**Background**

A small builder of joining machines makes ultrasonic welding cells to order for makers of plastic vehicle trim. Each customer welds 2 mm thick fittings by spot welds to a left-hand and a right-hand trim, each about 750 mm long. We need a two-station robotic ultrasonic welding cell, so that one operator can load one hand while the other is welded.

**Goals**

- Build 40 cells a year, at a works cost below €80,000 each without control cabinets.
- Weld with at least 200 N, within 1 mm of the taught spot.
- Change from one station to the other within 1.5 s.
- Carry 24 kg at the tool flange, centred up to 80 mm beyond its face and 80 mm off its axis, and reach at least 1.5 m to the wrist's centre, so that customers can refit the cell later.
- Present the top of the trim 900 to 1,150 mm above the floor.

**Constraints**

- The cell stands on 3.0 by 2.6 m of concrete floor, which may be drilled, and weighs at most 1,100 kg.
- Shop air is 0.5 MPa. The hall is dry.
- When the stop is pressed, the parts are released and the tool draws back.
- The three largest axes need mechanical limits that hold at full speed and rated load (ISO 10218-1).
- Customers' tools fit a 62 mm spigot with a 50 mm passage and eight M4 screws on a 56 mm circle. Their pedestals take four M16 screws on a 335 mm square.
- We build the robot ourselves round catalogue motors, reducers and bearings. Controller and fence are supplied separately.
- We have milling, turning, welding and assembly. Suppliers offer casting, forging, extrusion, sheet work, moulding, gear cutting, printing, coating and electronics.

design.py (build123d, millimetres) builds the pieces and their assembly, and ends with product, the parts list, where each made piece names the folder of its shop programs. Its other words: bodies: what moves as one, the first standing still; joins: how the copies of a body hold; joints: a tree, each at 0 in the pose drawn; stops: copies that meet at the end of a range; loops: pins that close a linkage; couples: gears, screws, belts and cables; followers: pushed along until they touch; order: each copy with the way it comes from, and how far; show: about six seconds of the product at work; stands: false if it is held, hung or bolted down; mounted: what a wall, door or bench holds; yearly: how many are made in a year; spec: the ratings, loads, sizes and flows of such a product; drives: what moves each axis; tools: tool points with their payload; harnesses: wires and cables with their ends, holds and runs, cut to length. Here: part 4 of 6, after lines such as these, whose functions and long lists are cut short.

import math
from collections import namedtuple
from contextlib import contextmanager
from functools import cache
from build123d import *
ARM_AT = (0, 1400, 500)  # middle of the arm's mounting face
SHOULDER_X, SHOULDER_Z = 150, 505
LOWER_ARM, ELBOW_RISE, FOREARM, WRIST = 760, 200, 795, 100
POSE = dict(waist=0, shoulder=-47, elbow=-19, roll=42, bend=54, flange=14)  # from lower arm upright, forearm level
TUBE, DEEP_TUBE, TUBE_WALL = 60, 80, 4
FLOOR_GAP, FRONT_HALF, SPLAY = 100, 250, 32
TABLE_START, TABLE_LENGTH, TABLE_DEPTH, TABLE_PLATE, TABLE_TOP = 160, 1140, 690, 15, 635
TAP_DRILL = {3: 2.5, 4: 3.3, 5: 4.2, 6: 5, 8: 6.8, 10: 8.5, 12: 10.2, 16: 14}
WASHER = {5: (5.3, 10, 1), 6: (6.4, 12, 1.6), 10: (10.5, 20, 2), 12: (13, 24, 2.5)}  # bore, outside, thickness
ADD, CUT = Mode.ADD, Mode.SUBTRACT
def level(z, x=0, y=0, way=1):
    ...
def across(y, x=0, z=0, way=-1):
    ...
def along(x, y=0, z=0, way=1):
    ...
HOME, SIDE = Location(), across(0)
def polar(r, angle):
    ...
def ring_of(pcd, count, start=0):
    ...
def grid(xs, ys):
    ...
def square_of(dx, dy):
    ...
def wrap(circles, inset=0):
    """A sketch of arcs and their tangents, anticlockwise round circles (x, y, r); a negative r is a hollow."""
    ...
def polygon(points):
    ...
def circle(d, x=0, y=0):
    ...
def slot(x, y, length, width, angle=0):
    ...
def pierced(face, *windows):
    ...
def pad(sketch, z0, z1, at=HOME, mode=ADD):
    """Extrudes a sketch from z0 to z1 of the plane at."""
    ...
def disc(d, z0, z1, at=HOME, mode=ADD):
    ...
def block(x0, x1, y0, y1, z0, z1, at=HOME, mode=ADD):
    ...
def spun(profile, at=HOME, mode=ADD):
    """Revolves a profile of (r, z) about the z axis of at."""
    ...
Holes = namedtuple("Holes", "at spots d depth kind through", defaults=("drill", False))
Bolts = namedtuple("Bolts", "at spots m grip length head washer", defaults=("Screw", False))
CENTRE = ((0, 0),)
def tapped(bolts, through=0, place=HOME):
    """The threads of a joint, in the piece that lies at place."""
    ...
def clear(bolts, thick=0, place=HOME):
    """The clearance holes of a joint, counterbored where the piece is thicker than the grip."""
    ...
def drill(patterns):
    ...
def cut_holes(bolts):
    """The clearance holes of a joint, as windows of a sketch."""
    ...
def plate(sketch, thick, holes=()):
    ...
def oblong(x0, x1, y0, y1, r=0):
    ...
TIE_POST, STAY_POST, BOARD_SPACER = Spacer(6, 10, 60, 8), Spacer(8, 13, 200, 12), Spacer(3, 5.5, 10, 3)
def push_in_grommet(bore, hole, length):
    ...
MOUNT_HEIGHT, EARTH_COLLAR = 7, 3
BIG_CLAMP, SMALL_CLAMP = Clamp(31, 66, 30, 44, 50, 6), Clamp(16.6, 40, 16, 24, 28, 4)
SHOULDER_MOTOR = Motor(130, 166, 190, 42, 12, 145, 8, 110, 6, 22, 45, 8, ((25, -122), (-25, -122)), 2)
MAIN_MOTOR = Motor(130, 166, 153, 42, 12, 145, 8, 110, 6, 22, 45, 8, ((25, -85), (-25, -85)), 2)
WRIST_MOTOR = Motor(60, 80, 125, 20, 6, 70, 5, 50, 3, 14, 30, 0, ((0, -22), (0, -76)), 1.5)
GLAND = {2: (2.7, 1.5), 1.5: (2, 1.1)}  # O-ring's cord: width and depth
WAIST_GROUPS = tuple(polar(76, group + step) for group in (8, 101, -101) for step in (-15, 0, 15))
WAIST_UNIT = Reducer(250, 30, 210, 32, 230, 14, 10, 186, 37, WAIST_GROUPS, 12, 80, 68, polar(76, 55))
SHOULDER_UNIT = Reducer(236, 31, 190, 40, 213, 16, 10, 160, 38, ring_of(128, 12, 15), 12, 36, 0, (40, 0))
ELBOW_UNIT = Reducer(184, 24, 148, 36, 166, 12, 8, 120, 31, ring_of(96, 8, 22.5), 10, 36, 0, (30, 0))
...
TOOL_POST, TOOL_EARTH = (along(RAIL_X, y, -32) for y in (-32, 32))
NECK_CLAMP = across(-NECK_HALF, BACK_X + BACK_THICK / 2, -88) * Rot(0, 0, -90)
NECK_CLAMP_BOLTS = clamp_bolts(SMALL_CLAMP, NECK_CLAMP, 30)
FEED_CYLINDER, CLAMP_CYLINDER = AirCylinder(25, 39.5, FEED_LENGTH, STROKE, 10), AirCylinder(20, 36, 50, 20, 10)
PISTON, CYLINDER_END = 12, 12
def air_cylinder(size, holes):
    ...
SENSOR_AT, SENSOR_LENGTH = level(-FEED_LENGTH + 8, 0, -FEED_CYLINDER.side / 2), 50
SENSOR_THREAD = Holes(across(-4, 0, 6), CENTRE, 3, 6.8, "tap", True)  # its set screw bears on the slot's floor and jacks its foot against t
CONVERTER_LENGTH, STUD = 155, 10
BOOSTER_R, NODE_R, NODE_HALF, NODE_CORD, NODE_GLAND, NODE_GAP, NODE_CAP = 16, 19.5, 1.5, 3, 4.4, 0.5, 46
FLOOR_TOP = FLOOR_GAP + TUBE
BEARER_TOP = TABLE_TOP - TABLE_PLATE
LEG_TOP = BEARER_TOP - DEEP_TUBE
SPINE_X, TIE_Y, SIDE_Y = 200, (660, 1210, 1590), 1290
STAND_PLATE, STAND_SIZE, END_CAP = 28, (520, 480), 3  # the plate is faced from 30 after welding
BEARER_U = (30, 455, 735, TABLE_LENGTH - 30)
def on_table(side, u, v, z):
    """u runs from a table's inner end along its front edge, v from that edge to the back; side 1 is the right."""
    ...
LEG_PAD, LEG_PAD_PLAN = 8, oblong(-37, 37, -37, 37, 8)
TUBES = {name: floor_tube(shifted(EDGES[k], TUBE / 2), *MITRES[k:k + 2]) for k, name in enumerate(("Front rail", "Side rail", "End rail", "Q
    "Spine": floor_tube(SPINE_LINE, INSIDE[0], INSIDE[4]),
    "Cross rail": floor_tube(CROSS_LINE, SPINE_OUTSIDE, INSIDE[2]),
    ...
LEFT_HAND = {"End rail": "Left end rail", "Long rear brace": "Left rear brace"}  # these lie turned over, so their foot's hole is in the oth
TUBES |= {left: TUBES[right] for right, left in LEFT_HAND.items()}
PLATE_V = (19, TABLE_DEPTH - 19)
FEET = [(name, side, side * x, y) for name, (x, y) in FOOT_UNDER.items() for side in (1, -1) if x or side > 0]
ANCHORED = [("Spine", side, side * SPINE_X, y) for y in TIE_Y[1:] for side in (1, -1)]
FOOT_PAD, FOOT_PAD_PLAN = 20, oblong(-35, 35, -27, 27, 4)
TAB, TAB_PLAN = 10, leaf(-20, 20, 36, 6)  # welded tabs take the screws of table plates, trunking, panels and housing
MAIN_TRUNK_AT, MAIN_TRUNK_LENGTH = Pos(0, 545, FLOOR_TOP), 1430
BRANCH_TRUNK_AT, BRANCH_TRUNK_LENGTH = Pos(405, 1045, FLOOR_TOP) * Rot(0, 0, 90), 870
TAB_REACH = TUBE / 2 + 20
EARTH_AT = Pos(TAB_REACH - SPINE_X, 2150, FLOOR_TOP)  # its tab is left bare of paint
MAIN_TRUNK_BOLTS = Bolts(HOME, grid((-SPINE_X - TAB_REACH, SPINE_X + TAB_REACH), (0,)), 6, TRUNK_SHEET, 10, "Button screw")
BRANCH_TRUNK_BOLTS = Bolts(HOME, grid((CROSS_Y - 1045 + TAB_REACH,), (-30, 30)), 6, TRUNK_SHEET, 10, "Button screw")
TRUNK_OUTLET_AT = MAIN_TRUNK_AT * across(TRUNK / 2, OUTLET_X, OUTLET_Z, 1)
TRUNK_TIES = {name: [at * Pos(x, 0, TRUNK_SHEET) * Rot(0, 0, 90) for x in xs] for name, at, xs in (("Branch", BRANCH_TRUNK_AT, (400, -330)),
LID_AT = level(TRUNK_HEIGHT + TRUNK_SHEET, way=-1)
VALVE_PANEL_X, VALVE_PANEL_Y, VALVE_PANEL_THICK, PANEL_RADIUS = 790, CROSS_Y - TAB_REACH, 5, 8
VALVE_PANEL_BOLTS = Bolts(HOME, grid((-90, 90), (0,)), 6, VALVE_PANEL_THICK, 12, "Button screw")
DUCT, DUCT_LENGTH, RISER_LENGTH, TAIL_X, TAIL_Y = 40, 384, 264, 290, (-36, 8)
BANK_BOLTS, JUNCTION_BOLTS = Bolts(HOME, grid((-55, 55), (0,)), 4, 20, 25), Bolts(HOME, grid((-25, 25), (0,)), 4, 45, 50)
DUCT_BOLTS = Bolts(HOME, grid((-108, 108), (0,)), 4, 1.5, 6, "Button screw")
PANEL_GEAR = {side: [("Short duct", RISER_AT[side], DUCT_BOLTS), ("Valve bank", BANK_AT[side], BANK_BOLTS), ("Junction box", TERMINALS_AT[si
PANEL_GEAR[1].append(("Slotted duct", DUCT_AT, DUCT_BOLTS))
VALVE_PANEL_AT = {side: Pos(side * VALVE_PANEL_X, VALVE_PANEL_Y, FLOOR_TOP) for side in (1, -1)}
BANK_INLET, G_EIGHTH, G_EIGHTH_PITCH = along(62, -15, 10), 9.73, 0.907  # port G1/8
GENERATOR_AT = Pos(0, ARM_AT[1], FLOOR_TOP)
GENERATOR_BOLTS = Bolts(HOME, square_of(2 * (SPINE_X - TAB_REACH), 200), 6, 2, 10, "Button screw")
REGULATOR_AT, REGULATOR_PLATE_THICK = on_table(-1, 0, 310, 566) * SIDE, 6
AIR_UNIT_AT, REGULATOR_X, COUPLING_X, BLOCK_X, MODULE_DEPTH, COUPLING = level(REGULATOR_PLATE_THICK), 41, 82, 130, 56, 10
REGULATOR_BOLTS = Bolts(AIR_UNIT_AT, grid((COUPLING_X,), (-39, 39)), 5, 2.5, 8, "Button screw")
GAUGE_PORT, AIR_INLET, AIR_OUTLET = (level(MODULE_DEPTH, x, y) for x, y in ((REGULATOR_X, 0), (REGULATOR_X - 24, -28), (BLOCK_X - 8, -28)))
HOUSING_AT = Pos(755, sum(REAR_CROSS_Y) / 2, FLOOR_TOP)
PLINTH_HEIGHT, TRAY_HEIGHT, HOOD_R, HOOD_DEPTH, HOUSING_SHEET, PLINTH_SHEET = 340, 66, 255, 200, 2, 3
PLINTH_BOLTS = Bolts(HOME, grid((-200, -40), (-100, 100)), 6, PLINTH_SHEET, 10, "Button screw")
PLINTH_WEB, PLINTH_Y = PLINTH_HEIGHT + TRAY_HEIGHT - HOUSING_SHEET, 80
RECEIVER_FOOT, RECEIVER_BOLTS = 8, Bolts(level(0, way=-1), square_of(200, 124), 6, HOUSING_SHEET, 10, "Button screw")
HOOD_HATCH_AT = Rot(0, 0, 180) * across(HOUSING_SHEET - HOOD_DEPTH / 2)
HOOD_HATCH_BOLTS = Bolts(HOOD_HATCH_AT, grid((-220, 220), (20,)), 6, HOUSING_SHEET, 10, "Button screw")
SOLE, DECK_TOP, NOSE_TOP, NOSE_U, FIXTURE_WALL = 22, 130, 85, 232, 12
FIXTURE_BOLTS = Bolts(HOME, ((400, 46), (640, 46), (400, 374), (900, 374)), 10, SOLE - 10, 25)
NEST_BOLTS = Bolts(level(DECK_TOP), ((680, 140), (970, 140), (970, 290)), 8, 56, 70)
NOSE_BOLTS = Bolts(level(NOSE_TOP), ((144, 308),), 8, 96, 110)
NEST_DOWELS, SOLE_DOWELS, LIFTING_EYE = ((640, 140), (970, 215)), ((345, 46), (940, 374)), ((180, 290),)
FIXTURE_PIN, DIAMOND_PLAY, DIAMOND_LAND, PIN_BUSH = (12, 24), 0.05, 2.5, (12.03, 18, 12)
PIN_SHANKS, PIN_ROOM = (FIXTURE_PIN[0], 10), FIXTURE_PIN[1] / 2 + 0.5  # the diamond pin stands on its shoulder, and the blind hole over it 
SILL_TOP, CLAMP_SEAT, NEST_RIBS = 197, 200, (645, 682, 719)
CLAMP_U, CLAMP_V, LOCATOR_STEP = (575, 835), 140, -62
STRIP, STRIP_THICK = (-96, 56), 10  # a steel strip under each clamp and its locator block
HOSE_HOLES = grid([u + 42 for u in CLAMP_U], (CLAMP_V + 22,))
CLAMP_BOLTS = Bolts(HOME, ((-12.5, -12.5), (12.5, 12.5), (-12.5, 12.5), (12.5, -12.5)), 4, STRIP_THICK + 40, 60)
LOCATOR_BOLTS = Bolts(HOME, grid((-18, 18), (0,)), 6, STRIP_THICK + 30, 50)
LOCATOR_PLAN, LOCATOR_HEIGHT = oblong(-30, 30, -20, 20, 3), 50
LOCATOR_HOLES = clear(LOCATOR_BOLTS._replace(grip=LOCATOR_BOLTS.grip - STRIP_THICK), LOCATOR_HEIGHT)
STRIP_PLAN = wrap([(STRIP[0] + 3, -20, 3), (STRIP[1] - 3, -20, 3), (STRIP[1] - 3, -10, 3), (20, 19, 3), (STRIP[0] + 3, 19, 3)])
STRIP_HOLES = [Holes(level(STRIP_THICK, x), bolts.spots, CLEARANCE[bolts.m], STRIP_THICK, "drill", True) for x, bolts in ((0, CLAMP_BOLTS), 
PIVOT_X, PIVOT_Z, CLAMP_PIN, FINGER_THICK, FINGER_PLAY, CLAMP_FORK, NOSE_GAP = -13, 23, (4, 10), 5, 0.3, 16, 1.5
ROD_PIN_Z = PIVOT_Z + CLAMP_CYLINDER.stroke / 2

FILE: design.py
TAIL_ANGLE, TAIL_REACH = math.degrees(math.atan2(CLAMP_CYLINDER.stroke / 2, -PIVOT_X)), math.hypot(CLAMP_CYLINDER.stroke / 2, PIVOT_X)
PIVOT_AT, ROD_PIN_AT = across(0, PIVOT_X, PIVOT_Z), across(0, 0, ROD_PIN_Z)
FINGER_PLAN = wrap([(0, 0, 6), (*polar(TAIL_REACH + 0.5, TAIL_ANGLE), 5), (-16, 3, 8), (-29, -5, 5), (-30, NOSE_GAP + 4 - PIVOT_Z, 4), (-18, -9, -6)])
FINGER_SLOT = slot(*polar((TAIL_REACH - PIVOT_X) / 2, TAIL_ANGLE), TAIL_REACH + PIVOT_X + CLAMP_PIN[0] + 1, CLAMP_PIN[0] + 0.15, TAIL_ANGLE)
FINGER_HOLES = [Holes(level(FINGER_THICK), CENTRE, CLAMP_PIN[0] + 0.1, FINGER_THICK, "drill", True)]


def make_locator_block():
    return plate(LOCATOR_PLAN, LOCATOR_HEIGHT, LOCATOR_HOLES)


def make_clamp_strip():
    return plate(STRIP_PLAN, STRIP_THICK, STRIP_HOLES)


def finger_gap(z0, pin_at):
    """Slits a fork for the finger, and drills it for its pin."""
    half = FINGER_THICK / 2 + FINGER_PLAY / 2
    block(-CLAMP_CYLINDER.side, CLAMP_CYLINDER.side, -half, half, z0, 2 * ROD_PIN_Z, mode=CUT)
    disc(CLAMP_PIN[0], -CLAMP_FORK, CLAMP_FORK, pin_at, CUT)


def make_clamp_cylinder():
    length, edge = CLAMP_CYLINDER.length, -CLAMP_CYLINDER.side / 2
    with BuildPart() as body:
        add(air_cylinder(CLAMP_CYLINDER, clear(CLAMP_BOLTS._replace(grip=CLAMP_BOLTS.grip - STRIP_THICK), length, level(length))))
        pad(wrap([(edge, 0, 0), (PIVOT_X + 7, 0, 0), (PIVOT_X, PIVOT_Z, 5)]), -CLAMP_FORK / 2, CLAMP_FORK / 2, SIDE)
        finger_gap(4, PIVOT_AT)
    return body.part


def make_clamp_rod():
    r, rod, top = CLAMP_CYLINDER.bore / 2 - 0.03, CLAMP_CYLINDER.rod / 2, ROD_PIN_Z + 5
    with BuildPart() as piston:
        spun([(0, -CYLINDER_END - PISTON), (r, -CYLINDER_END - PISTON), (r, -CYLINDER_END), (rod, -CYLINDER_END), (rod, top - 1), (rod - 1, top), (0, top)])
        finger_gap(CLAMP_CYLINDER.stroke + 1, ROD_PIN_AT)
    return piston.part


def make_clamp_finger():
    return plate(pierced(FINGER_PLAN, FINGER_SLOT), FINGER_THICK, FINGER_HOLES)


# The upright clamp unit at each inner end: a 60 x 60 slotted profile, with a guided cylinder that pushes a fork along x.
COLUMN_U, COLUMN_V, COLUMN, COLUMN_HEIGHT, COLUMN_PLATE = 48, 268, 60, 165, 15  # the yoke passes 5 over the fixture's lobe, and the fork stops 1 short of the empty nest
COLUMN_CORES = square_of(30, 30)
COLUMN_TOP = COLUMN_PLATE + COLUMN_HEIGHT
COLUMN_BOLTS = [Bolts(at, COLUMN_CORES, 8, 6, 20) for at in (level(COLUMN_PLATE, way=-1), level(COLUMN_TOP))]
COLUMN_FOOT_BOLTS = Bolts(HOME, grid((24,), (-46, 46)), 8, COLUMN_PLATE, 25)
PUSHER_AT, PUSHER_STROKE = level(COLUMN_TOP + COLUMN_PLATE), 20
PUSHER_BOLTS = Bolts(PUSHER_AT, square_of(44, 68), 5, 14, 25)
FORK_BOLTS = Bolts(level(20, 38), grid((0,), (-15, 15)), 5, 5, 12)
COLUMN_FOOT_PLAN, COLUMN_HEAD_PLAN = oblong(-36, 36, -58, 58, 4), oblong(-33, 33, -72, 72, 3)
COLUMN_FOOT_HOLES = clear(COLUMN_BOLTS[0], COLUMN_PLATE) + clear(COLUMN_FOOT_BOLTS)
SWITCH_BOLTS = Bolts(across(72, 0, COLUMN_TOP + COLUMN_PLATE / 2, 1), grid((-20, 20), (0,)), 4, 40, 50)
COLUMN_HEAD_HOLES = [h for holes in (clear(COLUMN_BOLTS[1], COLUMN_PLATE, level(COLUMN_TOP)), tapped(PUSHER_BOLTS, COLUMN_PLATE, level(COLUMN_TOP)), tapped(SWITCH_BOLTS, place=level(COLUMN_TOP))) for h in holes]
COLUMN_HEAD_HOLES += [Holes(along(-33, 0, COLUMN_PLATE / 2, -1), grid((-60, -46, 0, 46, 60), (0,)), 5, 7, "tap")]  # for stops and switches
COLUMN_HOLES = [h._replace(through=True) for bolts in COLUMN_BOLTS for h in tapped(bolts, place=level(COLUMN_PLATE))]
T_SLOT = [(-4, 0), (-4, 2), (-7, 2), (-7, 4), (-3, 8), (3, 8), (7, 4), (7, 2), (4, 2), (4, 0)]
COLUMN_SIDE = [(2 - COLUMN / 2, 0), *((x + step, y) for step in (-15, 15) for x, y in T_SLOT), (COLUMN / 2 - 2, 0)]
COLUMN_OUTLINE = [tuple(Vector(x, y - COLUMN / 2).rotate(Axis.Z, turn))[:2] for turn in range(0, 360, 90) for x, y in COLUMN_SIDE]
COLUMN_HOLLOW = ring_of(26, 4)
FORK_REACH = 87
PUSH_FORK = pierced(wrap([(-3, -22, 4), (FORK_REACH, -22, 4), (FORK_REACH, -17, 4), (40, 0, -13), (FORK_REACH, 17, 4), (FORK_REACH, 22, 4), (-3, 22, 4)]), *cut_holes(FORK_BOLTS))


def make_column():
    return plate(pierced(polygon(COLUMN_OUTLINE), polygon(COLUMN_HOLLOW), *[circle(TAP_DRILL[8], *p) for p in COLUMN_CORES]), COLUMN_HEIGHT, COLUMN_HOLES)


def make_column_foot():
    return plate(COLUMN_FOOT_PLAN, COLUMN_PLATE, COLUMN_FOOT_HOLES)


def make_column_head():
    return plate(COLUMN_HEAD_PLAN, COLUMN_PLATE, COLUMN_HEAD_HOLES)


def make_pusher_cylinder():
    with BuildPart() as body:
        pad(oblong(-32, 32, -41, 41, 2), 0, 20)
        disc(16, -24, PUSHER_STROKE - 16, along(0, 0, 10), CUT)
        for y in (-21, 0, 21):
            disc(8.06, -24, 32, along(0, y, 10), CUT)
        drill(clear(PUSHER_BOLTS._replace(at=HOME), 20))
    return body.part


def make_pusher_yoke():
    with BuildPart() as yoke:
        block(33, 43, -38, 38, 1, 20)
        disc(15.94, -24, -16, along(0, 0, 10))
        for y in (-21, 0, 21):
            disc(8, -20, 34, along(0, y, 10))
        drill(tapped(FORK_BOLTS))
    return yoke.part


def make_push_fork():
    return plate(PUSH_FORK, FORK_BOLTS.grip)


def make_switch_box():
    with BuildPart() as box:
        pad(oblong(-32, 32, -62, 62, 4), 0, 60)
        pad(pierced(oblong(-40, 40, -70, 70), oblong(-31, 31, -61, 61, 3)), 46, 47, mode=CUT)  # the lid's seam
        drill(clear(SWITCH_BOLTS._replace(at=HOME), 60))
    return box.part


JUNCTION_AT = (95, 590)


def make_junction_box():
    with BuildPart() as box:
        pad(oblong(-48, 48, -30, 30, 3), 0, 75)
        block(-43, 43, -30, -28, 5, 70, mode=CUT)
        drill(clear(JUNCTION_BOLTS, 75))
    return box.part


# The plates are shimmed level on their bearers and stay there; the arm is taught on each fixture, which its two pins bring back to its place.
TABLE_DUCT_SPOT, BUNDLE_CLIP = (1030, 290), 12  # the duct hangs under the plate, with a clip off each end
TABLE_DUCT_AT, TABLE_CLIP_X = level(0, *TABLE_DUCT_SPOT, -1) * Rot(0, 0, 90), (-RISER_LENGTH / 2 - 20, RISER_LENGTH / 2 + 20)
TABLE_CLIP_BOLTS = CLIP_BOLT._replace(spots=grid(TABLE_CLIP_X, (0,)))
TABLE_BOLTS = Bolts(HOME, grid(BEARER_U, PLATE_V), 6, TABLE_PLATE, 30, "Button screw")
PUSHER_HOSE_HOLE, TABLE_HOLE = (85, 385), 24
TABLE_PLAN = pierced(oblong(0, TABLE_LENGTH, 0, TABLE_DEPTH, 4), *[circle(TABLE_HOLE, *p) for p in (*HOSE_HOLES, PUSHER_HOSE_HOLE)])
TABLE_PLATE_HOLES = [*clear(TABLE_BOLTS), *(h for bolts, spot in ((FIXTURE_BOLTS, (0, 0)), (COLUMN_FOOT_BOLTS, (COLUMN_U, COLUMN_V)), (JUNCTION_BOLTS, JUNCTION_AT))
                                           for h in tapped(bolts._replace(at=level(TABLE_PLATE, *spot)), TABLE_PLATE)),
                     *(Holes(level(TABLE_PLATE), (spot,), d, TABLE_PLATE, "ream", True) for spot, d in zip(SOLE_DOWELS, PIN_SHANKS)),
                     *(h for bolts in (DUCT_BOLTS, TABLE_CLIP_BOLTS) for h in tapped(bolts, TABLE_PLATE, TABLE_DUCT_AT.inverse()))]


def make_table_plate():
    return plate(TABLE_PLAN, TABLE_PLATE, TABLE_PLATE_HOLES)


def make_table_grommet():
    return push_in_grommet(TABLE_HOLE - 4, TABLE_HOLE, TABLE_PLATE + 2)


# ================================================================ where the links stand
BASE_F = Pos(*ARM_AT) * Rot(0, 0, -90)
TURRET_F = BASE_F * Rot(0, 0, POSE["waist"])
LOWER_F = TURRET_F * Pos(SHOULDER_X, 0, SHOULDER_Z) * Rot(0, POSE["shoulder"], 0)
ELBOW_F = LOWER_F * Pos(0, 0, LOWER_ARM) * Rot(0, -POSE["elbow"], 0)
FORE_F = ELBOW_F * Pos(0, 0, ELBOW_RISE) * Rot(POSE["roll"], 0, 0)
WRIST_F = FORE_F * Pos(FOREARM, 0, 0) * Rot(0, POSE["bend"], 0)
FLANGE_F = WRIST_F * along(0) * Rot(0, 0, POSE["flange"])
FACE_F = FLANGE_F * Pos(0, 0, WRIST)
TOOL_F = FACE_F * level(ADAPTER_THICK) * ADAPTER_FACE.inverse()
PINION_F = WRIST_F * SIDE * Rot(0, 0, 180 / PINION_TEETH - POSE["flange"] * CROWN_TEETH / PINION_TEETH)
UP, DOWN, FLIP = (0, 0, 1), (0, 0, -1), Rot(180, 0, 0)


def point(frame, x=0, y=0, z=0):
    return [round(v, 3) for v in (frame * Pos(x, y, z)).position]


def heading(frame, x=0, y=0, z=1):
    return [round(v, 6) for v in ((frame * Pos(x, y, z)).position - frame.position).normalized()]


# ================================================================ order of assembly
# Screws of the arm and the head are class 12.9, tightened to torque with medium thread locker, which also seals the threads that open into a grease room.
# Where the reducers hold aluminium links, hardened washers keep the pressure under the heads to 210 MPa.
PLACES, BODIES, JOINS, ORDER = {}, {"frame": []}, [], []
benches = [ORDER]


def copy(piece, place, body="frame", **joins):
    """Enters one copy, with its joins (weld=[...], press=[...]), and gives its name."""
    PLACES.setdefault(piece, []).append(place)
    name = f"{piece}-{len(PLACES[piece])}"
    BODIES.setdefault(body, []).append(name)
    JOINS.extend([name, other, kind] for kind, others in joins.items() for other in others)
    return name


def step(names, frame, way=UP, travel=300):
    benches[-1].append({"put": list(names), "from": heading(frame, *way), "travel": travel} if benches[-1] else {"put": list(names)})


def fit(piece, place, body="frame", way=UP, travel=300, **joins):
    """Puts one copy, which comes from the direction way of its own frame."""
    name = copy(piece, place, body, **joins)
    step([name], place, way, travel)
    return name


def slip_in(piece, place, body, *legs):
    """Puts one copy whose way out has several legs (direction in its own frame, length)."""
    benches[-1].append({"put": [copy(piece, place, body)], "path": [[far * v for v in heading(place, *way)] for way, far in legs]})


def screw(frame, bolts, body="frame", room=10):
    at = frame * bolts.at
    if bolts.washer:
        step([copy(f"Washer M{bolts.m}", at * Pos(x, y, bolts.grip - WASHER[bolts.m][2]), body) for x, y in bolts.spots], at, UP, bolts.length + 10)
    step([copy(f"{bolts.head} M{bolts.m}x{bolts.length}", at * Pos(x, y, bolts.grip), body) for x, y in bolts.spots], at, UP, bolts.length + room)


@contextmanager
def group(name, frame, way=UP, travel=300):
    benches.append([])
    yield
    steps = benches.pop()
    benches[-1].append({"group": name, "steps": steps})
    step(["@" + name], frame, way, travel)


def fit_motor(kind, at, body, rotor_body):
    parts = {part: copy(f"{kind} motor {part}", at, rotor_body if part == "rotor" else body) for part in ("case", "stator", "rotor", "brake", "encoder")}
    step(parts.values(), at, DOWN)
    return parts


def fit_motor_seal(motor, at, body):
    fit(f"O ring {motor.pilot}x{motor.cord}", at * Pos(0, 0, GLAND[motor.cord][1] / 2), body, DOWN, 60)


def fit_pins(frame, buffers, body, casting):
    return [fit("Stop pin", frame * buffers.at * Pos(*spot, buffers.height), body, travel=60, press=[casting]) for spot in buffers.spots]


def fit_buffers(frame, buffers, body, casting):
    for pin, spot in zip(fit_pins(frame, buffers, body, casting), buffers.spots):
        fit("Buffer sleeve", frame * buffers.at * Pos(*spot), body, travel=40, press=[pin])


def fit_cycloid(name, unit, at, output_at, case_body, output_body, input_body, input_turn=0):
    _, low, high = cycloid_rooms(unit)
    step([copy(f"{name} reducer case", at, case_body), copy(f"{name} reducer O ring", at, case_body),
          copy(f"{name} reducer seal", at * Pos(0, 0, unit.flange - 8), case_body),
          *(copy(f"{name} reducer bearing", at * Pos(0, 0, z), case_body) for z in (low - MAIN_BEARING[1], high)),
          copy(f"{name} reducer carrier", output_at, output_body),
          *(copy(f"{name} reducer disc", output_at * Pos(0, 0, z) * Rot(0, 0, turn), output_body) for z, turn in ((low, 0), ((low + high) / 2 + 0.2, 180))),
          copy(f"{name} reducer input", at * Rot(0, 0, input_turn), input_body)], at)
    fit("Link dowel", output_at * Pos(*unit.pin, unit.face - LINK_DOWEL[1] / 2), output_body, travel=30, press=[f"{name} reducer carrier-1"])


def lay(name, side=1, **joins):
    x, y, turn = TUBES[name].at
    place = Pos(side * x, y, FLOOR_GAP + TUBE / 2) * Rot(0, 0, turn if side > 0 else 180 - turn)
    if side < 0 and TUBES[name].end:
        return fit(LEFT_HAND.get(name, name), place * FLIP, way=DOWN, **joins)
    return fit(name, place, **joins)


def weld_tab(x, y, turn, rail):
    fit("Mounting tab", Pos(x, y, FLOOR_TOP - TAB) * Rot(0, 0, turn) * Pos(0, -20), weld=[rail])


def build_frame():
    """All joins of the frame are MIG fillet or butt welds."""
    front, rails = lay("Front rail"), {}
    for side in (1, -1):
        last = front
        for name in ("Side rail", "End rail", "Quarter rail"):
            last = rails[name, side] = lay(name, side, weld=[last])
    rear = lay("Rear rail", weld=[rails["Quarter rail", side] for side in (1, -1)])
    for side in (1, -1):
        spine = rails["Spine", side] = lay("Spine", side, weld=[front, rear])
        cross = rails["Cross rail", side] = lay("Cross rail", side, weld=[spine, rails["End rail", side]])
        lay("Diagonal", side, weld=[cross, rails["Side rail", side]])
        rails["Long rear brace", side] = lay("Long rear brace", side, weld=[spine, rails["Quarter rail", side]])
    brace = lay("Short rear brace", weld=[rails["Spine", 1], rails["Quarter rail", 1]])
    ties = [fit("Tie", Pos(TUBE / 2 - SPINE_X, y, FLOOR_GAP + TUBE / 2), weld=[rails["Spine", 1], rails["Spine", -1]]) for y in TIE_Y]
    rails |= {("Front rail", 1): front, ("Tie", 1): ties[0], ("Rear rail", 1): rear}
    for name, side, x, y in FEET + ANCHORED:
        fit("Foot pad", Pos(x, y, FLOOR_GAP - FOOT_PAD) * Rot(0, 0, 90 * (name == "End rail")), way=DOWN, weld=[rails[name, side]])
    weld_tab(*point(EARTH_AT)[:2], -90, rails["Spine", -1])
    for side in (1, -1):
        weld_tab(side * (SPINE_X + TAB_REACH), MAIN_TRUNK_AT.position.Y, -90 * side, rails["Spine", side])
        for x, y in GENERATOR_BOLTS.spots[2:]:
            weld_tab(side * x, ARM_AT[1] + y, 90 * side, rails["Spine", side])
        for x, _ in VALVE_PANEL_BOLTS.spots:
            weld_tab(side * VALVE_PANEL_X + x, VALVE_PANEL_Y, 180, rails["Cross rail", side])
    for spot in BRANCH_TRUNK_BOLTS.spots:
        weld_tab(*point(BRANCH_TRUNK_AT, *spot)[:2], 0, rails["Cross rail", 1])
    for x, y in PLINTH_BOLTS.spots:
        weld_tab(*point(HOUSING_AT, x, y)[:2], 180 * (y > 0), brace if y > 0 else rails["Long rear brace", 1])
    upright = Rot(0, -90, 0)
    legs = [fit("Stand leg", Pos(side * SPINE_X, y, FLOOR_TOP) * upright, way=(1, 0, 0), weld=[rails["Spine", side]]) for side in (1, -1) for y in TIE_Y[1:]]
    fit("Stand plate", BASE_F * Pos(0, 0, -STAND_PLATE), weld=legs)
    for side in (1, -1):
        rows = []
        pads = [fit("Leg pad", on_table(side, u, TABLE_DEPTH - TUBE / 2, FLOOR_TOP), weld=[rail]) for u, rail in zip(BEARER_U[::3], (ties[0], rails["Cross rail", side]))]
        for leg, v, z, under in (("Table leg", TUBE / 2, FLOOR_TOP, [rails["Side rail", side]] * 2), ("Rear table leg", TABLE_DEPTH - TUBE / 2, FLOOR_TOP + LEG_PAD, pads)):
            legs = [fit(leg, on_table(side, u, v, z) * Rot(0, 0, 90) * upright, way=(1, 0, 0), weld=[foot]) for u, foot in zip(BEARER_U[::3], under)]
            rail = fit("Upper rail", on_table(side, TUBE, v, LEG_TOP - DEEP_TUBE / 2) * Rot(0, 0, 90 - 90 * side), weld=legs)
            rows.append([legs[0], rail, rail, legs[1]])
        for u, *under in zip(BEARER_U, *rows):
            middle = on_table(side, u, 0, LEG_TOP + DEEP_TUBE / 2)
            bearer = rails["Bearer", side, u] = fit("Bearer", middle * Pos(0, END_CAP) * Rot(0, 0, 90), weld=under)
            for v, turn in zip(PLATE_V, (180, 0)):
                fit("Mounting tab", on_table(side, u, v, BEARER_TOP - TUBE_WALL - TAB) * Rot(0, 0, turn) * Pos(0, -20), way=(0, 1, 0), travel=50, weld=[bearer])
            fit("End cap", middle * across(END_CAP), travel=20, weld=[bearer])
            fit("End cap", middle * across(TABLE_DEPTH - END_CAP, way=1), travel=20, weld=[bearer])
    fit("Regulator plate", REGULATOR_AT, way=(0, 1, 0), weld=[rails["Bearer", -1, BEARER_U[0]]])
    for k, (_, side, x, y) in enumerate(FEET + ANCHORED):
        with group(f"foot {k + 1}", HOME, DOWN, 40):
            if k < len(FEET):
                step([copy(piece, Pos(x, y)) for piece in ("Levelling foot", "Foot sole")], HOME)
            else:
                fit("Anchor foot", Pos(x, y) * Rot(0, 0, -45 * side))  # its holes lie clear of the tubes, for the drill
            fit("Lock nut", Pos(x, y, FLOOR_GAP - FOOT_PAD - 14.8))


def build_services():
    fit("Earth stud", EARTH_AT)
    fit("Generator", GENERATOR_AT, way=(0, 1, 0), travel=500)
    screw(GENERATOR_AT, GENERATOR_BOLTS)
    for name, at, bolts in (("Branch", BRANCH_TRUNK_AT, BRANCH_TRUNK_BOLTS), ("Main", MAIN_TRUNK_AT, MAIN_TRUNK_BOLTS)):
        trunk = fit(f"{name} trunk", at, way=(1, 0, 0), travel=2200)
        screw(at, bolts)
        for place in TRUNK_TIES[name]:
            fit("Tie mount", place, travel=100, glue=[trunk])
        fit(f"{name} lid", at * LID_AT, way=(1, 0, 0), travel=2200, rests=[trunk])
    fit("Trunk grommet", TRUNK_OUTLET_AT, travel=30, press=["Main trunk-1"])
    for side, at in VALVE_PANEL_AT.items():
        with group(f"{STATIONS[side]} valve panel", at, (0, -1, 0), 250):
            fit(f"{STATIONS[side].title()} valve panel", at)
            for piece, place, bolts in PANEL_GEAR[side]:
                fit(piece, at * place, travel=100)
                screw(at * place, bolts, room=50)
        screw(at, VALVE_PANEL_BOLTS, room=130)
    for piece, bank in zip(("Shut off valve", "Hose fitting"), PLACES["Valve bank"]):
        fit(piece, bank * BANK_INLET, travel=60)
    unit = REGULATOR_AT * AIR_UNIT_AT
    step([copy(piece, unit) for piece in ("Air regulator", "Air coupling", "Air block")], unit, UP, 100)
    screw(REGULATOR_AT, REGULATOR_BOLTS, room=MODULE_DEPTH)
    for piece, port in (("Air gauge", GAUGE_PORT), ("Hose fitting", AIR_INLET), ("Elbow fitting", AIR_OUTLET)):
        fit(piece, unit * port, travel=30)
    top = HOUSING_AT * Pos(0, 0, PLINTH_HEIGHT + TRAY_HEIGHT)
    with group("housing", HOME):
        tray = fit("Housing tray", top * FLIP)
        for turn in (0, 180):
            fit("Housing plinth", HOUSING_AT * Rot(0, 0, turn) * across(-PLINTH_Y, 0, PLINTH_WEB / 2), way=(0, -1, 0), weld=[tray])
        cheek = fit("Hood cheek", top * across(HOUSING_SHEET - HOOD_DEPTH / 2), way=(0, 1, 0), weld=[tray])
        fit("Hood", top, weld=[cheek, tray])
        for x, _ in HOOD_HATCH_BOLTS.spots:
            fit("Mounting tab", top * HOOD_HATCH_AT * Pos(x, 0, -TAB), travel=50, weld=[tray])
        fit("Air receiver", top, way=(0, 1, 0))
        screw(top, RECEIVER_BOLTS)
        fit("Hood hatch", top * HOOD_HATCH_AT, travel=50)
        screw(top, HOOD_HATCH_BOLTS)
    screw(HOUSING_AT, PLINTH_BOLTS)


def mirrored(bolts, side):
    return bolts._replace(spots=tuple((side * x, y) for x, y in bolts.spots))


STATIONS = {1: "right", -1: "left"}
Slide = namedtuple("Slide", "name on moves frame travel cylinder rod newtons")  # the frame's z lies along the rod
AIR_SLIDES, SWINGS, FOLLOWERS, LOOPS = [], [], [], []


def pushed(body, on, frame, travel, *between):
    """Enters a body that turns about the z axis of frame as the second copy pushes the first."""
    SWINGS.append({"name": body, "type": "hinge", "on": on, "moves": body, "at": point(frame), "axis": heading(frame), "range": travel})
    FOLLOWERS.append({"joint": body, "between": list(between), "pushed": True})


def fit_locating_pins(at, spots, side, seat_copy):
    (u0, v0), (u1, v1) = ((side * u, v) for u, v in spots)
    z, turn = -FIXTURE_PIN[1] / 2, math.degrees(math.atan2(v1 - v0, u1 - u0))
    fit("Fixture dowel", at * Pos(u0, v0, z), press=[seat_copy])
    fit("Diamond pin", at * Pos(u1, v1, z) * Rot(0, 0, turn), press=[seat_copy])


def table_duct(side):
    return on_table(side, *TABLE_DUCT_SPOT, BEARER_TOP) * FLIP * Rot(0, 0, 90 * side)

def build_station(side):
    hand, top, turn = STATIONS[side], on_table(side, 0, 0, TABLE_TOP), Rot(0, 0, 90 - 90 * side)
    table = fit("Table plate", top * (Pos(0, 0, -TABLE_PLATE) if side > 0 else Rot(0, 180, 0)), way=(0, 0, side))
    screw(top * Pos(0, 0, -TABLE_PLATE), mirrored(TABLE_BOLTS, side))
    step([copy("Table grommet", top * Pos(side * u, v), press=[table]) for u, v in (*HOSE_HOLES, PUSHER_HOSE_HOLE)], top)
    duct = table_duct(side)
    fit("Short duct", duct, travel=200)
    screw(duct, DUCT_BOLTS, room=50)
    step([copy("Bundle clip", duct * Pos(x, 0)) for x in TABLE_CLIP_X[::side]], duct, UP, 200)
    screw(duct, TABLE_CLIP_BOLTS, room=50)
    fit_locating_pins(top, SOLE_DOWELS, side, table)
    with group(f"{hand} fixture base", top):
        base = fit(f"{hand.title()} fixture base", top)
        step([copy("Pin bush", top * Pos(side * u, v), press=[base]) for u, v in SOLE_DOWELS], top, DOWN)
    screw(top, mirrored(FIXTURE_BOLTS, side))
    fit_locating_pins(top * level(DECK_TOP), NEST_DOWELS, side, base)
    fit(f"{hand.title()} nest", top)
    for bolts in (NEST_BOLTS, NOSE_BOLTS):
        screw(top, mirrored(bolts, side))
    for k, u in enumerate(CLAMP_U):
        body, at = f"{hand} clamp {k + 1}", top * Pos(side * u, CLAMP_V, CLAMP_SEAT) * turn
        fit("Clamp strip", at)
        fit("Locator block", at * Pos(LOCATOR_STEP, 0, STRIP_THICK))
        screw(at * Pos(LOCATOR_STEP, 0), LOCATOR_BOLTS)
        face, finger = at * Pos(0, 0, STRIP_THICK + CLAMP_CYLINDER.length), f"{hand} finger {k + 1}"
        pivot, rod_pin = face * PIVOT_AT, face * ROD_PIN_AT
        with group(body, at):
            cylinder, rod = copy("Clamp cylinder", face), copy("Clamp rod", face, body)
            step([cylinder, rod], at)
            fit("Clamp finger", pivot * Pos(0, 0, -FINGER_THICK / 2), finger, (0, 1, 0), 60)
            fit("Pivot pin", pivot * Pos(0, 0, -CLAMP_FORK / 2), travel=30, press=[cylinder])
            fit("Rod pin", rod_pin * Pos(0, 0, -CLAMP_PIN[1] / 2), body, travel=30, press=[rod])
        screw(at, CLAMP_BOLTS)
        AIR_SLIDES.append(Slide(body, "frame", body, face * FLIP, [0, CLAMP_CYLINDER.stroke], cylinder, rod, 100))
        SWINGS.append({"name": finger, "type": "hinge", "on": "frame", "moves": finger, "at": point(pivot), "axis": heading(pivot, *DOWN), "range": [0, round(2 * TAIL_ANGLE, 2)]})
        LOOPS.append({"between": [finger, body], "type": "slot", "at": point(rod_pin), "axis": heading(rod_pin), "along": heading(pivot, *polar(1, TAIL_ANGLE), 0)})
    at, body = top * Pos(side * COLUMN_U, COLUMN_V) * turn, f"{hand} pusher"
    with group(f"{hand} column", at):
        fit("Column foot", at)
        fit("Column", at * Pos(0, 0, COLUMN_PLATE))
        screw(at, COLUMN_BOLTS[0])
    screw(at, COLUMN_FOOT_BOLTS)
    fit("Column head", at * Pos(0, 0, COLUMN_TOP))
    screw(at, COLUMN_BOLTS[1])
    unit = copy("Pusher cylinder", at * PUSHER_AT), copy("Pusher yoke", at * PUSHER_AT, body)
    step(unit, at)
    screw(at, PUSHER_BOLTS)
    fit("Push fork", at * PUSHER_AT * FORK_BOLTS.at, body)
    screw(at * PUSHER_AT, FORK_BOLTS, body)
    AIR_SLIDES.append(Slide(body, "frame", body, at * PUSHER_AT * along(0, 0, 10), [0, PUSHER_STROKE], *unit, 85))
    box, place, bolts = ("Switch box", at, SWITCH_BOLTS) if side > 0 else ("Junction box", on_table(side, *JUNCTION_AT, TABLE_TOP), JUNCTION_BOLTS)
    fit(box, place * bolts.at, travel=100)
    screw(place, bolts)


MOTORS = {}


def build_waist():
    # All dowels are m6 in reamed holes, and are drawn at their nominal size
    step([copy("Base dowel", BASE_F * Pos(x, y, -15), press=["Stand plate-1"]) for x, y in BASE_DOWELS], BASE_F)
    with group("base", BASE_F):
        fit("Base", BASE_F)
        fit("Tie post", BASE_F * BASE_POST)
        plugs = BASE_F * KNOCK_OUT_PLUGS.at
        step([copy("Set screw M8x10", plugs * Pos(*spot)) for spot in KNOCK_OUT_PLUGS.spots], plugs)
        fit("Set screw M8x10", BASE_F * WAIST_DRAIN, travel=20)
        fit_buffers(BASE_F, Buffers(DOG_AT, DOG_BUFFERS, DOG_PIN_HEIGHT), "frame", "Base-1")
        fit_pins(BASE_F, Buffers(DOG_AT, CENTRE, DOG_PIN_HEIGHT), "frame", "Base-1")
        fit("Centre tube seal", BASE_F * level(SUMP_FLOOR, way=-1), way=DOWN, press=["Base-1"])
    screw(BASE_F, BASE_BOLTS)
    fit("Stop dog", BASE_F * DOG_AT, "stop dog", travel=40)
    fit("Dog washer", BASE_F * DOG_BOLT.at, travel=40)
    screw(BASE_F, DOG_BOLT)
    with group("waist reducer", BASE_F):
        fit_cycloid("Waist", WAIST_UNIT, BASE_F * WAIST_AT, TURRET_F * WAIST_AT, "frame", "turret", "waist input", 180 / WAIST_GEAR.teeth)
        fit("Waist gear", BASE_F * Pos(0, 0, GEAR_Z) * Rot(0, 0, 180 / WAIST_GEAR.teeth), "waist input", press=["Waist reducer input-1"])
    screw(BASE_F, WAIST_CASE_BOLTS)
    fit("Waist seal", BASE_F * Pos(0, 0, BASE_TOP - SEAL_STEP), press=["Base-1"])  # stretched on by 5%, and drawn as it sits
    with group("turret", TURRET_F):
        fit("Turret", TURRET_F, "turret")
        fit("O ring {}x{}".format(*FACE_RING), TURRET_F * level(WAIST_FACE + FACE_GROOVE_DEPTH / 2), "turret", DOWN, 40)
        peg = fit("Stop peg", TURRET_F * PEG_HOLE.at, "turret", travel=40, press=["Turret-1"])
        pushed("stop dog", "frame", BASE_F * DOG_AT, [-DOG_SWING, DOG_SWING], "Stop dog-1", peg)
        fit("Shoulder bumper", TURRET_F * SHOULDER_AT, "turret", travel=40, press=fit_pins(TURRET_F, SHOULDER_BUFFERS, "turret", "Turret-1"))
    screw(TURRET_F, WAIST_OUT_BOLTS, "turret")
    with group("centre tube", TURRET_F, travel=142):
        centre_tube = fit("Centre tube", TURRET_F * Pos(0, 0, DECK), "turret", press=["Turret-1"])
        fit("Tube liner", TURRET_F * Pos(0, 0, DECK), "turret", glue=[centre_tube])
    fit("Grease nipple", TURRET_F * WAIST_NIPPLE, "turret", travel=20)
    fit("Vent plug", TURRET_F * SHOULDER_VENT, "turret", travel=20)
    at = TURRET_F * WAIST_MOTOR_AT
    fit_motor_seal(MAIN_MOTOR, at, "turret")
    with group("waist motor", at, DOWN):
        MOTORS["waist"] = fit_motor("Main", at, "turret", "waist rotor")
        fit_pinion("Waist pinion", at * Pos(0, 0, DECK - GEAR_Z) * FLIP, WAIST_PINION_HOLES[0], 10, "waist")
    screw(TURRET_F, WAIST_MOTOR_BOLTS, "turret")


def fit_pinion(piece, place, hole, length, joint):
    fit(piece, place, f"{joint} rotor", DOWN)
    fit(f"Set screw M{hole.d}x{length}", place * hole.at, f"{joint} rotor")


def fit_pulley(piece, place, body):
    fit(piece, place, body)
    fit(f"Set screw M4x{PULLEY_SCREW}", place * PULLEY_SCREW_AT, body, travel=60)


def build_arm():
    fit_cycloid("Shoulder", SHOULDER_UNIT, TURRET_F * SHOULDER_AT, LOWER_F * across(CHEEK_OUT), "turret", "lower arm", "shoulder rotor", -90)
    screw(TURRET_F, SHOULDER_CASE_BOLTS, "turret")
    fit_motor_seal(SHOULDER_MOTOR, TURRET_F * SHOULDER_MOTOR_AT, "turret")
    MOTORS["shoulder"] = fit_motor("Shoulder", TURRET_F * SHOULDER_MOTOR_AT, "turret", "shoulder rotor")
    screw(TURRET_F, SHOULDER_MOTOR_BOLTS, "turret")
    with group("lower arm", LOWER_F, (0, -1, 0), 100):
        fit("Lower arm", LOWER_F, "lower arm")
        for at in HUB_FACES:
            fit("O ring {}x{}".format(*HUB_RING), LOWER_F * at * Pos(0, 0, FACE_GROOVE_DEPTH / 2), "lower arm", DOWN, 40)
    screw(LOWER_F, SHOULDER_OUT_BOLTS, "lower arm")
    with group("elbow", ELBOW_F, (0, 1, 0)):
        fit("Elbow housing", ELBOW_F, "elbow housing")
        for at in (ELBOW_VENT, ROLL_VENT):
            fit("Vent plug", ELBOW_F * at, "elbow housing", travel=60)
        fit_cycloid("Elbow", ELBOW_UNIT, ELBOW_F * ELBOW_AT, LOWER_F * Pos(0, 0, LOWER_ARM) * ELBOW_AT, "elbow housing", "lower arm", "elbow rotor", 180)
        screw(ELBOW_F, ELBOW_CASE_BOLTS, "elbow housing")
        fit("Elbow bumper", ELBOW_F * ELBOW_BUFFERS.at, "elbow housing", travel=40, press=fit_pins(ELBOW_F, ELBOW_BUFFERS, "elbow housing", "Elbow housing-1"))
        cover = fit("Pocket cover", ELBOW_F * POCKET_AT, "elbow housing")
        screw(ELBOW_F * POCKET_AT, POCKET_BOLTS, "elbow housing")
        for spot in POCKET_PLUGS:
            fit("Blanking plug", ELBOW_F * POCKET_AT * Pos(*spot, POCKET_BOLTS.grip), "elbow housing", press=[cover])
        fit_motor_seal(MAIN_MOTOR, ELBOW_F * ELBOW_MOTOR_AT, "elbow housing")
        MOTORS["elbow"] = fit_motor("Main", ELBOW_F * ELBOW_MOTOR_AT, "elbow housing", "elbow rotor")
        screw(ELBOW_F, ELBOW_MOTOR_BOLTS, "elbow housing")
    screw(LOWER_F, ELBOW_OUT_BOLTS, "lower arm")
    step([copy("Core plug", LOWER_F * at, "lower arm", press=["Lower arm-1"]) for at in CORE_PLUGS], LOWER_F, (0, 1, 0), 25)
    for at in ARM_NIPPLES:
        fit("Grease nipple", LOWER_F * at, "lower arm", travel=20)
    fit("Hub cap", LOWER_F * HUB_CAP_AT, "lower arm", travel=80)
    screw(LOWER_F, HUB_CAP_BOLTS, "lower arm")
    for at in (TURRET_POST, MAST_POST):
        fit("Tie post", TURRET_F * at, "turret", travel=20)


def build_roll():
    at, back, body = ELBOW_F * ROLL_AT, ELBOW_F * ROLL_BACK, "elbow housing"
    with group("roll reducer", at):
        step([copy("Roll reducer case", at, body), copy("Roll reducer O ring", at, body), copy("Roll reducer output", FORE_F * along(BARREL_FRONT), "forearm"), copy("Roll reducer input", at, "roll input")], at)
        gear = fit("Roll gear", back * FLIP, "roll input", DOWN, press=["Roll reducer input-1"])
    screw(ELBOW_F, ROLL_CASE_BOLTS, body)
    step([copy("Roll bearing outer ring", back * FLIP, body), copy("Roll bearing inner ring", back * FLIP, "roll input", press=[gear])], back)
    fit("O ring {}x{}".format(*ROLL_RING), back * Pos(0, 0, -GLAND[ROLL_RING.cord][1] / 2), body, travel=40)
    cover = fit("Roll cover", back, body, travel=40)
    fit("Roll seal", back * Pos(0, 0, 1), body, travel=40, press=[cover])
    screw(ELBOW_F, ROLL_COVER_BOLTS, body)
    fit("Roll bush", back * ROLL_BUSH_BOLTS.at, body, travel=40)
    screw(back, ROLL_BUSH_BOLTS, body)
    motor = ELBOW_F * ROLL_MOTOR_AT
    fit_motor_seal(WRIST_MOTOR, motor, body)
    with group("roll motor", motor, DOWN, 60):
        MOTORS["roll"] = fit_motor("Wrist", motor, body, "roll rotor")
        fit_pinion("Roll pinion", motor * Pos(0, 0, ROLL_GEAR.z1 + 1.5) * FLIP, ROLL_PINION_HOLES[0], 8, "roll")
    screw(ELBOW_F, ROLL_MOTOR_BOLTS, body)
    fit("Motor shield", ELBOW_F * SHIELD_AT, body, travel=40)
    screw(ELBOW_F, SHIELD_BOLTS, body)
    fit("Tie post", ELBOW_F * ROLL_POST, body, travel=20)
    fit("Stay post", ELBOW_F * STAY_AT, body, travel=20)
    fit("Grease nipple", ELBOW_F * ROLL_NIPPLE, body, travel=20)
    fit("Forearm", FORE_F, "forearm", (1, 0, 0))
    screw(FORE_F, ROLL_OUT_BOLTS, "forearm")
    slip_in("Tie post", FORE_F * TROUGH_POST, "forearm", (UP, 15), ((0, -1, 0), 150))


def build_wrist():
    head = WRIST_F * HEAD_AT
    with group("wrist", FORE_F, (1, 0, 0)):
        wrist = fit("Wrist body", WRIST_F, "wrist")
        fit("Passage seal", WRIST_F * along(GEAR_FLOOR, way=-1), "wrist", DOWN, press=[wrist])
        with group("flange", head):
            flange = fit("Tool flange", FLANGE_F, "tool")
            with group("head ring", head, DOWN):
                retainer = fit("Head ring", head, "wrist")
                fit("Flange seal", head * Pos(0, 0, 0.5), "wrist", DOWN, press=[retainer])
            bearing = WRIST_F * along(BEARING_X)
            step([copy("Flange bearing outer ring", bearing, "wrist"), copy("Flange bearing inner ring", bearing, "tool", press=[flange])], head, DOWN)
            crown = fit("Bevel gear", FLANGE_F, "tool", DOWN, press=[flange])
            screw(FLANGE_F, CROWN_BOLTS, "tool")
            fit("Passage sleeve", FLANGE_F, "tool", DOWN, press=[crown])
        screw(WRIST_F, HEAD_BOLTS, "wrist")
        fit("Grease nipple", WRIST_F * WRIST_NIPPLE, "wrist", travel=20)
        fit("Vent plug", WRIST_F * WRIST_VENT, "wrist", travel=20)
        bearing = WRIST_F * across(FORK_BEARING.width - WRIST_HALF)
        step([copy("Fork bearing outer ring", bearing, "wrist", press=[wrist]), copy("Fork bearing inner ring", bearing, "flange pinion")], bearing)
    for side, joint, output_body, output_at in ((1, "bend", "wrist", WRIST_F * across(FORK_SEAT, way=1)), (-1, "flange", "flange pinion", PINION_F * Pos(0, 0, FORK_SEAT))):
        at, name = FORE_F * FLAT_AT[side], f"{joint.title()} reducer"
        if side < 0:
            fit("Mesh shim", FORE_F * FLAT_SEATS[side], "forearm")
        with group(f"{joint} reducer", at):
            step([copy(f"{name} case", at, "forearm"), copy(f"{name} output", output_at, output_body), copy(f"{name} input", at, f"{joint} input")], at)
            if side < 0:
                fit("Bevel pinion", PINION_F, output_body, DOWN, press=[f"{name} output-1"])
                screw(PINION_F, PINION_BOLTS, output_body)
            else:
                step([copy("Bend dowel", output_at * level(BEND_DOWEL_DEPTH - FLAT_FACE, *spot, -1), output_body, press=[f"{name} output-1"]) for spot in FLAT_PINS], at, DOWN, 30)
            fit_pulley(f"{name} pulley", at * Pos(0, 0, PULLEY_Y - FORK_SEAT), f"{joint} input")
        screw(at, FLAT_BOLTS, "forearm")
        if side > 0:
            screw(WRIST_F, BEND_OUT_BOLTS, "wrist", 2 * FOREARM_HALF)
            access = WRIST_F * ACCESS_HOLES.at
            step([copy("Cup plug", access * Pos(*spot), "wrist", press=[wrist]) for spot in ACCESS_HOLES.spots], access)
    for side, joint in ((1, "bend"), (-1, "flange")):
        at = FORE_F * WRIST_MOTOR_AT[side]
        with group(f"{joint} motor", at):
            MOTORS[joint] = fit_motor("Wrist", at, "forearm", f"{joint} rotor")
            fit("Motor plate", at, "forearm")
            screw(at, WRIST_MOTOR_BOLTS, "forearm")
            fit_pulley(f"{joint.title()} motor pulley", at * Pos(0, 0, PULLEY_Y - MOTOR_SEAT), f"{joint} rotor")
        screw(FORE_F, MOTOR_PLATE_BOLTS[side], "forearm")
    for side, joint in ((1, "bend"), (-1, "flange")):
        slope = math.degrees(math.atan2(WRIST_MOTOR_Z, WRIST_MOTOR_X[side] - FOREARM))
        belt = copy(f"{joint.title()} belt", FORE_F * across(side * (PULLEY_Y + PULLEY_WIDTH / 2) + BELT_WIDTH / 2, FOREARM) * Rot(0, 0, slope), "forearm")
        ORDER.append({"put": [belt], "in_place": "wound"})  # an endless belt, laid on with the motor slid forward
        fit("Left belt cover" if side > 0 else "Right belt cover", FORE_F * COVER_BOLTS[side].at, "forearm", travel=60)
        screw(FORE_F, COVER_BOLTS[side], "forearm")
    fit("Roof grommet", FORE_F * ROOF_HOLE, "forearm", travel=30, press=["Forearm-1"])
    saddle = FORE_F * SADDLE_AT
    fit("Valve saddle", saddle, "forearm")
    screw(FORE_F, SADDLE_BOLTS, "forearm")
    fit("Tool valve", saddle * TOOL_VALVE_BOLTS.at, "forearm")
    screw(saddle, TOOL_VALVE_BOLTS, "forearm")
    for piece, at in COUPLERS.items():
        fit_bulkhead(piece, saddle * at, "forearm")
    for spot in SADDLE_EARTHS.spots:
        fit("Earth stud", saddle * SADDLE_EARTHS.at * Pos(*spot), "forearm", travel=20)


def fit_bulkhead(piece, at, body="frame"):
    fit(piece, at, body, travel=40)
    fit("Bulkhead nut", at * FLIP, body, travel=40)


def close_arm():
    """The harness is in, with the drum cover threaded on it. Clamps and covers shut over it, and the connector plate last."""
    fit("Small conduit clamp", FORE_F * SADDLE_AT * SADDLE_CLAMP, "forearm")
    screw(FORE_F * SADDLE_AT, SADDLE_CLAMP_BOLTS, "forearm")
    step([copy("Belly bracket", FORE_F * at, "forearm") for at in BELLY_BRACKET_AT], FORE_F * BELLY_AT, UP, 60)
    screw(FORE_F, BELLY_BOLTS, "forearm")
    fit("Belly plate", FORE_F * BELLY_SLANT * level(BELLY_SHEET, way=-1), "forearm", DOWN, 60)
    screw(FORE_F, BELLY_PLATE_BOLTS, "forearm")
    fit("Drum cover", ELBOW_F * DRUM_AT, "elbow housing")
    screw(ELBOW_F, DRUM_BOLTS, "elbow housing")
    screw(ELBOW_F * DRUM_AT, GRIP_BOLT, "elbow housing")
    fit("Grip nut", ELBOW_F * DRUM_AT * GRIP_BOLT.at * FLIP, "elbow housing", travel=20)
    for at in ARM_CLAMPS:
        fit("Conduit clamp", LOWER_F * at, "lower arm", travel=60)
    fit("Harness guard", LOWER_F * across(SHANK_FLAT - BIG_CLAMP.height - GUARD_SHEET, GUARD_X, GUARD_Z, 1) * Rot(0, 0, 90), "lower arm", DOWN, 80)
    for bolts in ARM_CLAMP_BOLTS:
        screw(LOWER_F, bolts, "lower arm")
    with group("harness carrier", TURRET_F, (0, -1, 0), 120):
        fit("Harness carrier", TURRET_F * CARRIER_AT, "turret")
        fit("Conduit clamp", TURRET_F * CARRIER_CLAMP, "turret")
        screw(TURRET_F, CARRIER_CLAMP_BOLTS, "turret")
    screw(TURRET_F, CARRIER_BOLTS, "turret")
    for piece, bolts in zip(("Carrier cap", "Shoulder cap"), CAP_BOLTS):
        fit(piece, TURRET_F * bolts.at, "turret", travel=80)
        screw(TURRET_F, bolts, "turret")
    panel = BASE_F * PANEL_AT
    with group("connector plate", panel):
        fit("Connector plate", panel)
        for bolts, insert in zip(SOCKET_BOLTS, ("Socket insert", "Signal insert")):
            step([copy("Socket housing", panel * bolts.at), copy(insert, panel * bolts.at)], panel)
            screw(panel, bolts)
        for piece, spot in (("RF bulkhead", RF_SPOT), ("Air bulkhead", AIR_SPOT)):
            fit_bulkhead(piece, panel * Pos(*spot))
        fit("Earth stud", panel * PLATE_EARTH)
    screw(BASE_F, PANEL_BOLTS)
    hatch = panel * HATCH_AT
    with group("battery hatch", hatch):
        fit("Battery hatch", hatch)
        step([copy("Board spacer", hatch * BOARD_FOOT * Pos(*spot)) for spot in BOARD_SPOTS], hatch, DOWN)
        board = hatch * BOARD_FOOT * Pos(0, 0, BOARD_SPACER.length)
        fit("Battery board", board)
        screw(board, Bolts(HOME, BOARD_SPOTS, 3, BOARD_THICK, 6, "Button screw"))
    screw(hatch, HATCH_BOLTS)

def build_head():
    def mount(piece, at, *joints, body="tool", way=UP):
        name = fit(piece, TOOL_F * at, body, way)
        for bolts in joints:
            screw(TOOL_F, bolts, body)
        return name

    fit("Tool diamond pin", FACE_F * Pos(*TOOL_PIN[0], -TOOL_DOWEL[1] / 2), "tool", press=["Tool flange-1"])
    with group("tool adapter", FACE_F, travel=30):
        adapter = fit("Tool adapter", FACE_F, "tool")
        step([copy(pin, FACE_F * Pos(*spot, ADAPTER_THICK - TOOL_DOWEL[1] / 2) * Rot(0, 0, 90), "tool", press=[adapter]) for pin, spot in zip(("Tool dowel", "Tool diamond pin"), ADAPTER_PINS)], FACE_F)
    screw(FACE_F, TOOL_BOLTS, "tool", 30)
    with group("side plate", FACE_F, travel=30):
        mount("Side plate", SIDE_AT)
        mount("Grommet", SIDE_AT)
    screw(TOOL_F, ADAPTER_BOLTS, "tool")
    for spot in POST_BOLTS.spots:
        mount("Tie post", POST_BOLTS.at * Pos(*spot, -TIE_POST.length))
    mount("Gusset", GUSSET_AT, POST_BOLTS, way=DOWN)
    mount("Back plate", BACK_AT, SIDE_BOLTS, GUSSET_BOLTS)
    mount("Earth stud", TOOL_EARTH)
    step([copy("Guide rail", TOOL_F * RAIL_BOLTS.at, "tool"), copy("Guide carriage", TOOL_F * along(RAIL_X, 0, CARRIAGE_Z), "stack")], TOOL_F * BACK_AT)
    screw(TOOL_F, RAIL_BOLTS._replace(spots=RAIL_BOLTS.spots[:2] + RAIL_BOLTS.spots[3:]), "tool")  # the hole under the carriage stays empty
    mount("Feed bracket", FEED_AT, BRACKET_BOLTS, way=(1, 0, 0))
    step([copy("Feed cylinder", TOOL_F * FEED_AT, "tool"), copy("Feed sensor", TOOL_F * FEED_AT * SENSOR_AT, "tool"), copy("Feed rod", TOOL_F * FEED_AT, "stack")], TOOL_F, DOWN)
    fit("Set screw M3x6", TOOL_F * FEED_AT * SENSOR_AT * SENSOR_THREAD.at * Pos(0, 0, -1), "tool", travel=20)
    screw(TOOL_F, FEED_BOLTS, "tool")
    fit("Push block", TOOL_F * PUSH_AT, "stack", travel=30)
    screw(TOOL_F, ROD_BOLTS, "stack")
    with group("slide", TOOL_F * SLIDE_AT):
        mount("Slide plate", SLIDE_AT, body="stack")
        holder = mount("Stack holder", HOLDER_AT, HOLDER_BOLTS, body="stack", way=(1, 0, 0))
    screw(TOOL_F, CARRIAGE_BOLTS, "stack")
    screw(TOOL_F, PUSH_BOLTS, "stack")
    mount("Tie post", TOOL_POST)
    stack = TOOL_F * level(BOOSTER_Z, STACK_X)
    node = stack * Pos(0, 0, NODE_Z)
    with group("booster", stack):
        booster = fit("Booster", stack, "stack")
        for way in (1, -1):
            fit(f"O ring {2 * BOOSTER_R}x{NODE_CORD}", node * level(way * (NODE_HALF + 0.42 * NODE_CORD), way=way), "stack", press=[booster])
        mount_ring = fit("Node ring", node, "stack", DOWN, clamp=[holder])
        fit("Node cap", node, "stack", press=[mount_ring])
    screw(TOOL_F, PINCH_BOLTS, "stack")
    fit("Converter collar", TOOL_F * COLLAR_AT * Rot(0, 0, 180), "stack", (-1, 0, 0), 100)
    slip_in("Converter", stack, "stack", (DOWN, 20), ((1, 0, 0), 120))
    fit("Converter collar", TOOL_F * COLLAR_AT, "stack", (1, 0, 0), 100)
    screw(TOOL_F, COLLAR_BOLTS, "stack")
    fit("Stack stud", stack * Pos(0, 0, BOOSTER_LENGTH + STUD), "stack")
    fit("Horn", stack * Pos(0, 0, BOOSTER_LENGTH), "stack")
    fit("Small conduit clamp", TOOL_F * NECK_CLAMP, "tool", travel=30)
    screw(TOOL_F, NECK_CLAMP_BOLTS, "tool")
    for piece, at in (("Line clip", CLIP_AT), (f"Button screw M{CLIP_BOLT.m}x{CLIP_BOLT.length}", CLIP_AT * Pos(0, CLIP_REACH, CLIP_BAND))):
        slip_in(piece, FORE_F * at, "forearm", (UP, 20), ((0.3, 1, 0), 200))


build_frame()
build_services()
build_waist()
build_arm()
build_roll()
build_wrist()
close_arm()
build_head()
build_station(1)
build_station(-1)


# ================================================================ wiring and air
# The drives, the brake board, the PLC and the stop circuit stand in the control cabinet, which is left out.
# Rail                            source                        reaches
# 3 x 200 V, 8 / 13 / 8 A         drives of the main axes       socket 1, pins 1-18: waist, shoulder and elbow motors
# 3 x 200 V, 2.5 A each           drives of the wrist           socket 1, pins 19-36: roll, bend and flange motors
# 24 V, 0.9 or 0.3 A an axis      brake board, cut by the stop  socket 1, the last two of each axis's six pins
# 5 V, 0.15 A an axis, and data   drives                        socket 2, pins 1-42: six encoders, seven pins each, the last for the screen
# 3.6 V, under 1 mA               lithium cell, battery board   socket 2, the fifth and sixth of each encoder's pins
# 24 V, 0.05 A a coil             PLC, 1 A, cut by the stop     socket 2, pins 43-45: tool valve; each valve bank, by its terminal box
# 24 V, 0.07 A, and 0 to 10 V     PLC, analogue input           socket 2, pins 46-49: the feed sensor and its screen, by its coupler on the saddle
# 24 V, 0.01 A a signal           PLC inputs and outputs        the switches of pushers and clamps, by their bank; the generator's start, ready and fault
# 230 V, 3 A                      6 A breaker, cut by the stop  generator
# 1 kV, 0.6 A at 30 kHz           generator                     converter, by three screened 3.5 kV leads with SHV plugs, their screen earthed
# earth                           cabinet's earth bar           the frame's stud; each motor; the generator; socket 1, pins 37-38: saddle, head, converter, connector plate
# air, 0.5 MPa                    filtered main, blue tube      shut-off valve, both valve banks, then the regulator that sets the welding force, and its receiver
# Outside the base, all conductors of the arm but the earth wires run in torsion-rated cables with PTFE cores and a polyurethane sheath, and end in sealed plugs.
# A motor cable's screen is clamped in its plug's metal shell and on socket 1's frame. A signal cable's screen has a pin of its own at both ends,
# and is earthed at its drive or at the PLC.
# All valves return by their springs: on a stop, or while the light curtain is broken, clamps and pushers are vented and open, and the horn draws back.
# The feed sensor tells the PLC when the horn has met the part, how deep the weld has sunk, that a part is missing, and that the horn is home.
def plug(on, by, at, **more):
    """An end whose wires leave along the z axis of at."""
    return {"on": on, "by": by, "at": point(at), "out": heading(at), "row": heading(at, 1, 0, 0), **more}


def angled_plug(on, by, at):
    return plug(on, by, at, exit=heading(at, 0, 1, 0), keyed="numbered sleeves")


def earth_lug(number, turn=0):
    """A ring terminal on an earth stud. The seats of the studs are left bare."""
    return plug(f"Earth stud-{number}", "ring M6", PLACES["Earth stud"][number - 1] * Rot(0, 0, turn) * across(0, 0, EARTH_COLLAR, 1) * Rot(0, 0, -90))


def loose_end(spot, way):
    return {"by": "open", "at": list(spot), "out": list(way)}


def hold(frame, spot, way, **how):
    return {**how, "at": point(frame, *spot), "along": heading(frame, *way)}


def clamped(name, at, size):
    return hold(at, (0, 0, size.height / 2), (0, 1, 0), by=name)


def via(frame, *spots):
    return [point(frame, *spot) for spot in spots]


def sleeved(*way):
    return {"via": list(way), "cover": "braid"}


def hose(start, end, d, colour="black"):
    return {"kind": f"{colour} PU hose", "d": d, "from": start, "to": end}


def cable(kind, d, start, end, nets, amps, first_pin=1):
    return {"kind": kind, "d": d, "from": start, "to": end,
            "cores": [[net, str(first_pin + k), str(k + 1), colour, amps * (colour != DRAIN)] for k, (net, colour) in enumerate(nets)]}


def rf_lead(start, end, core="1x0.5", d=4):
    """30 kHz needs no matched line, so this is one fine-stranded core in a wound screen, which bears twist as a braided coaxial cable does not."""
    return cable(f"{core} screened robot cable 3500 V", d, start, end, (("RF", "white"), ("RF return", "black")), 0.6)
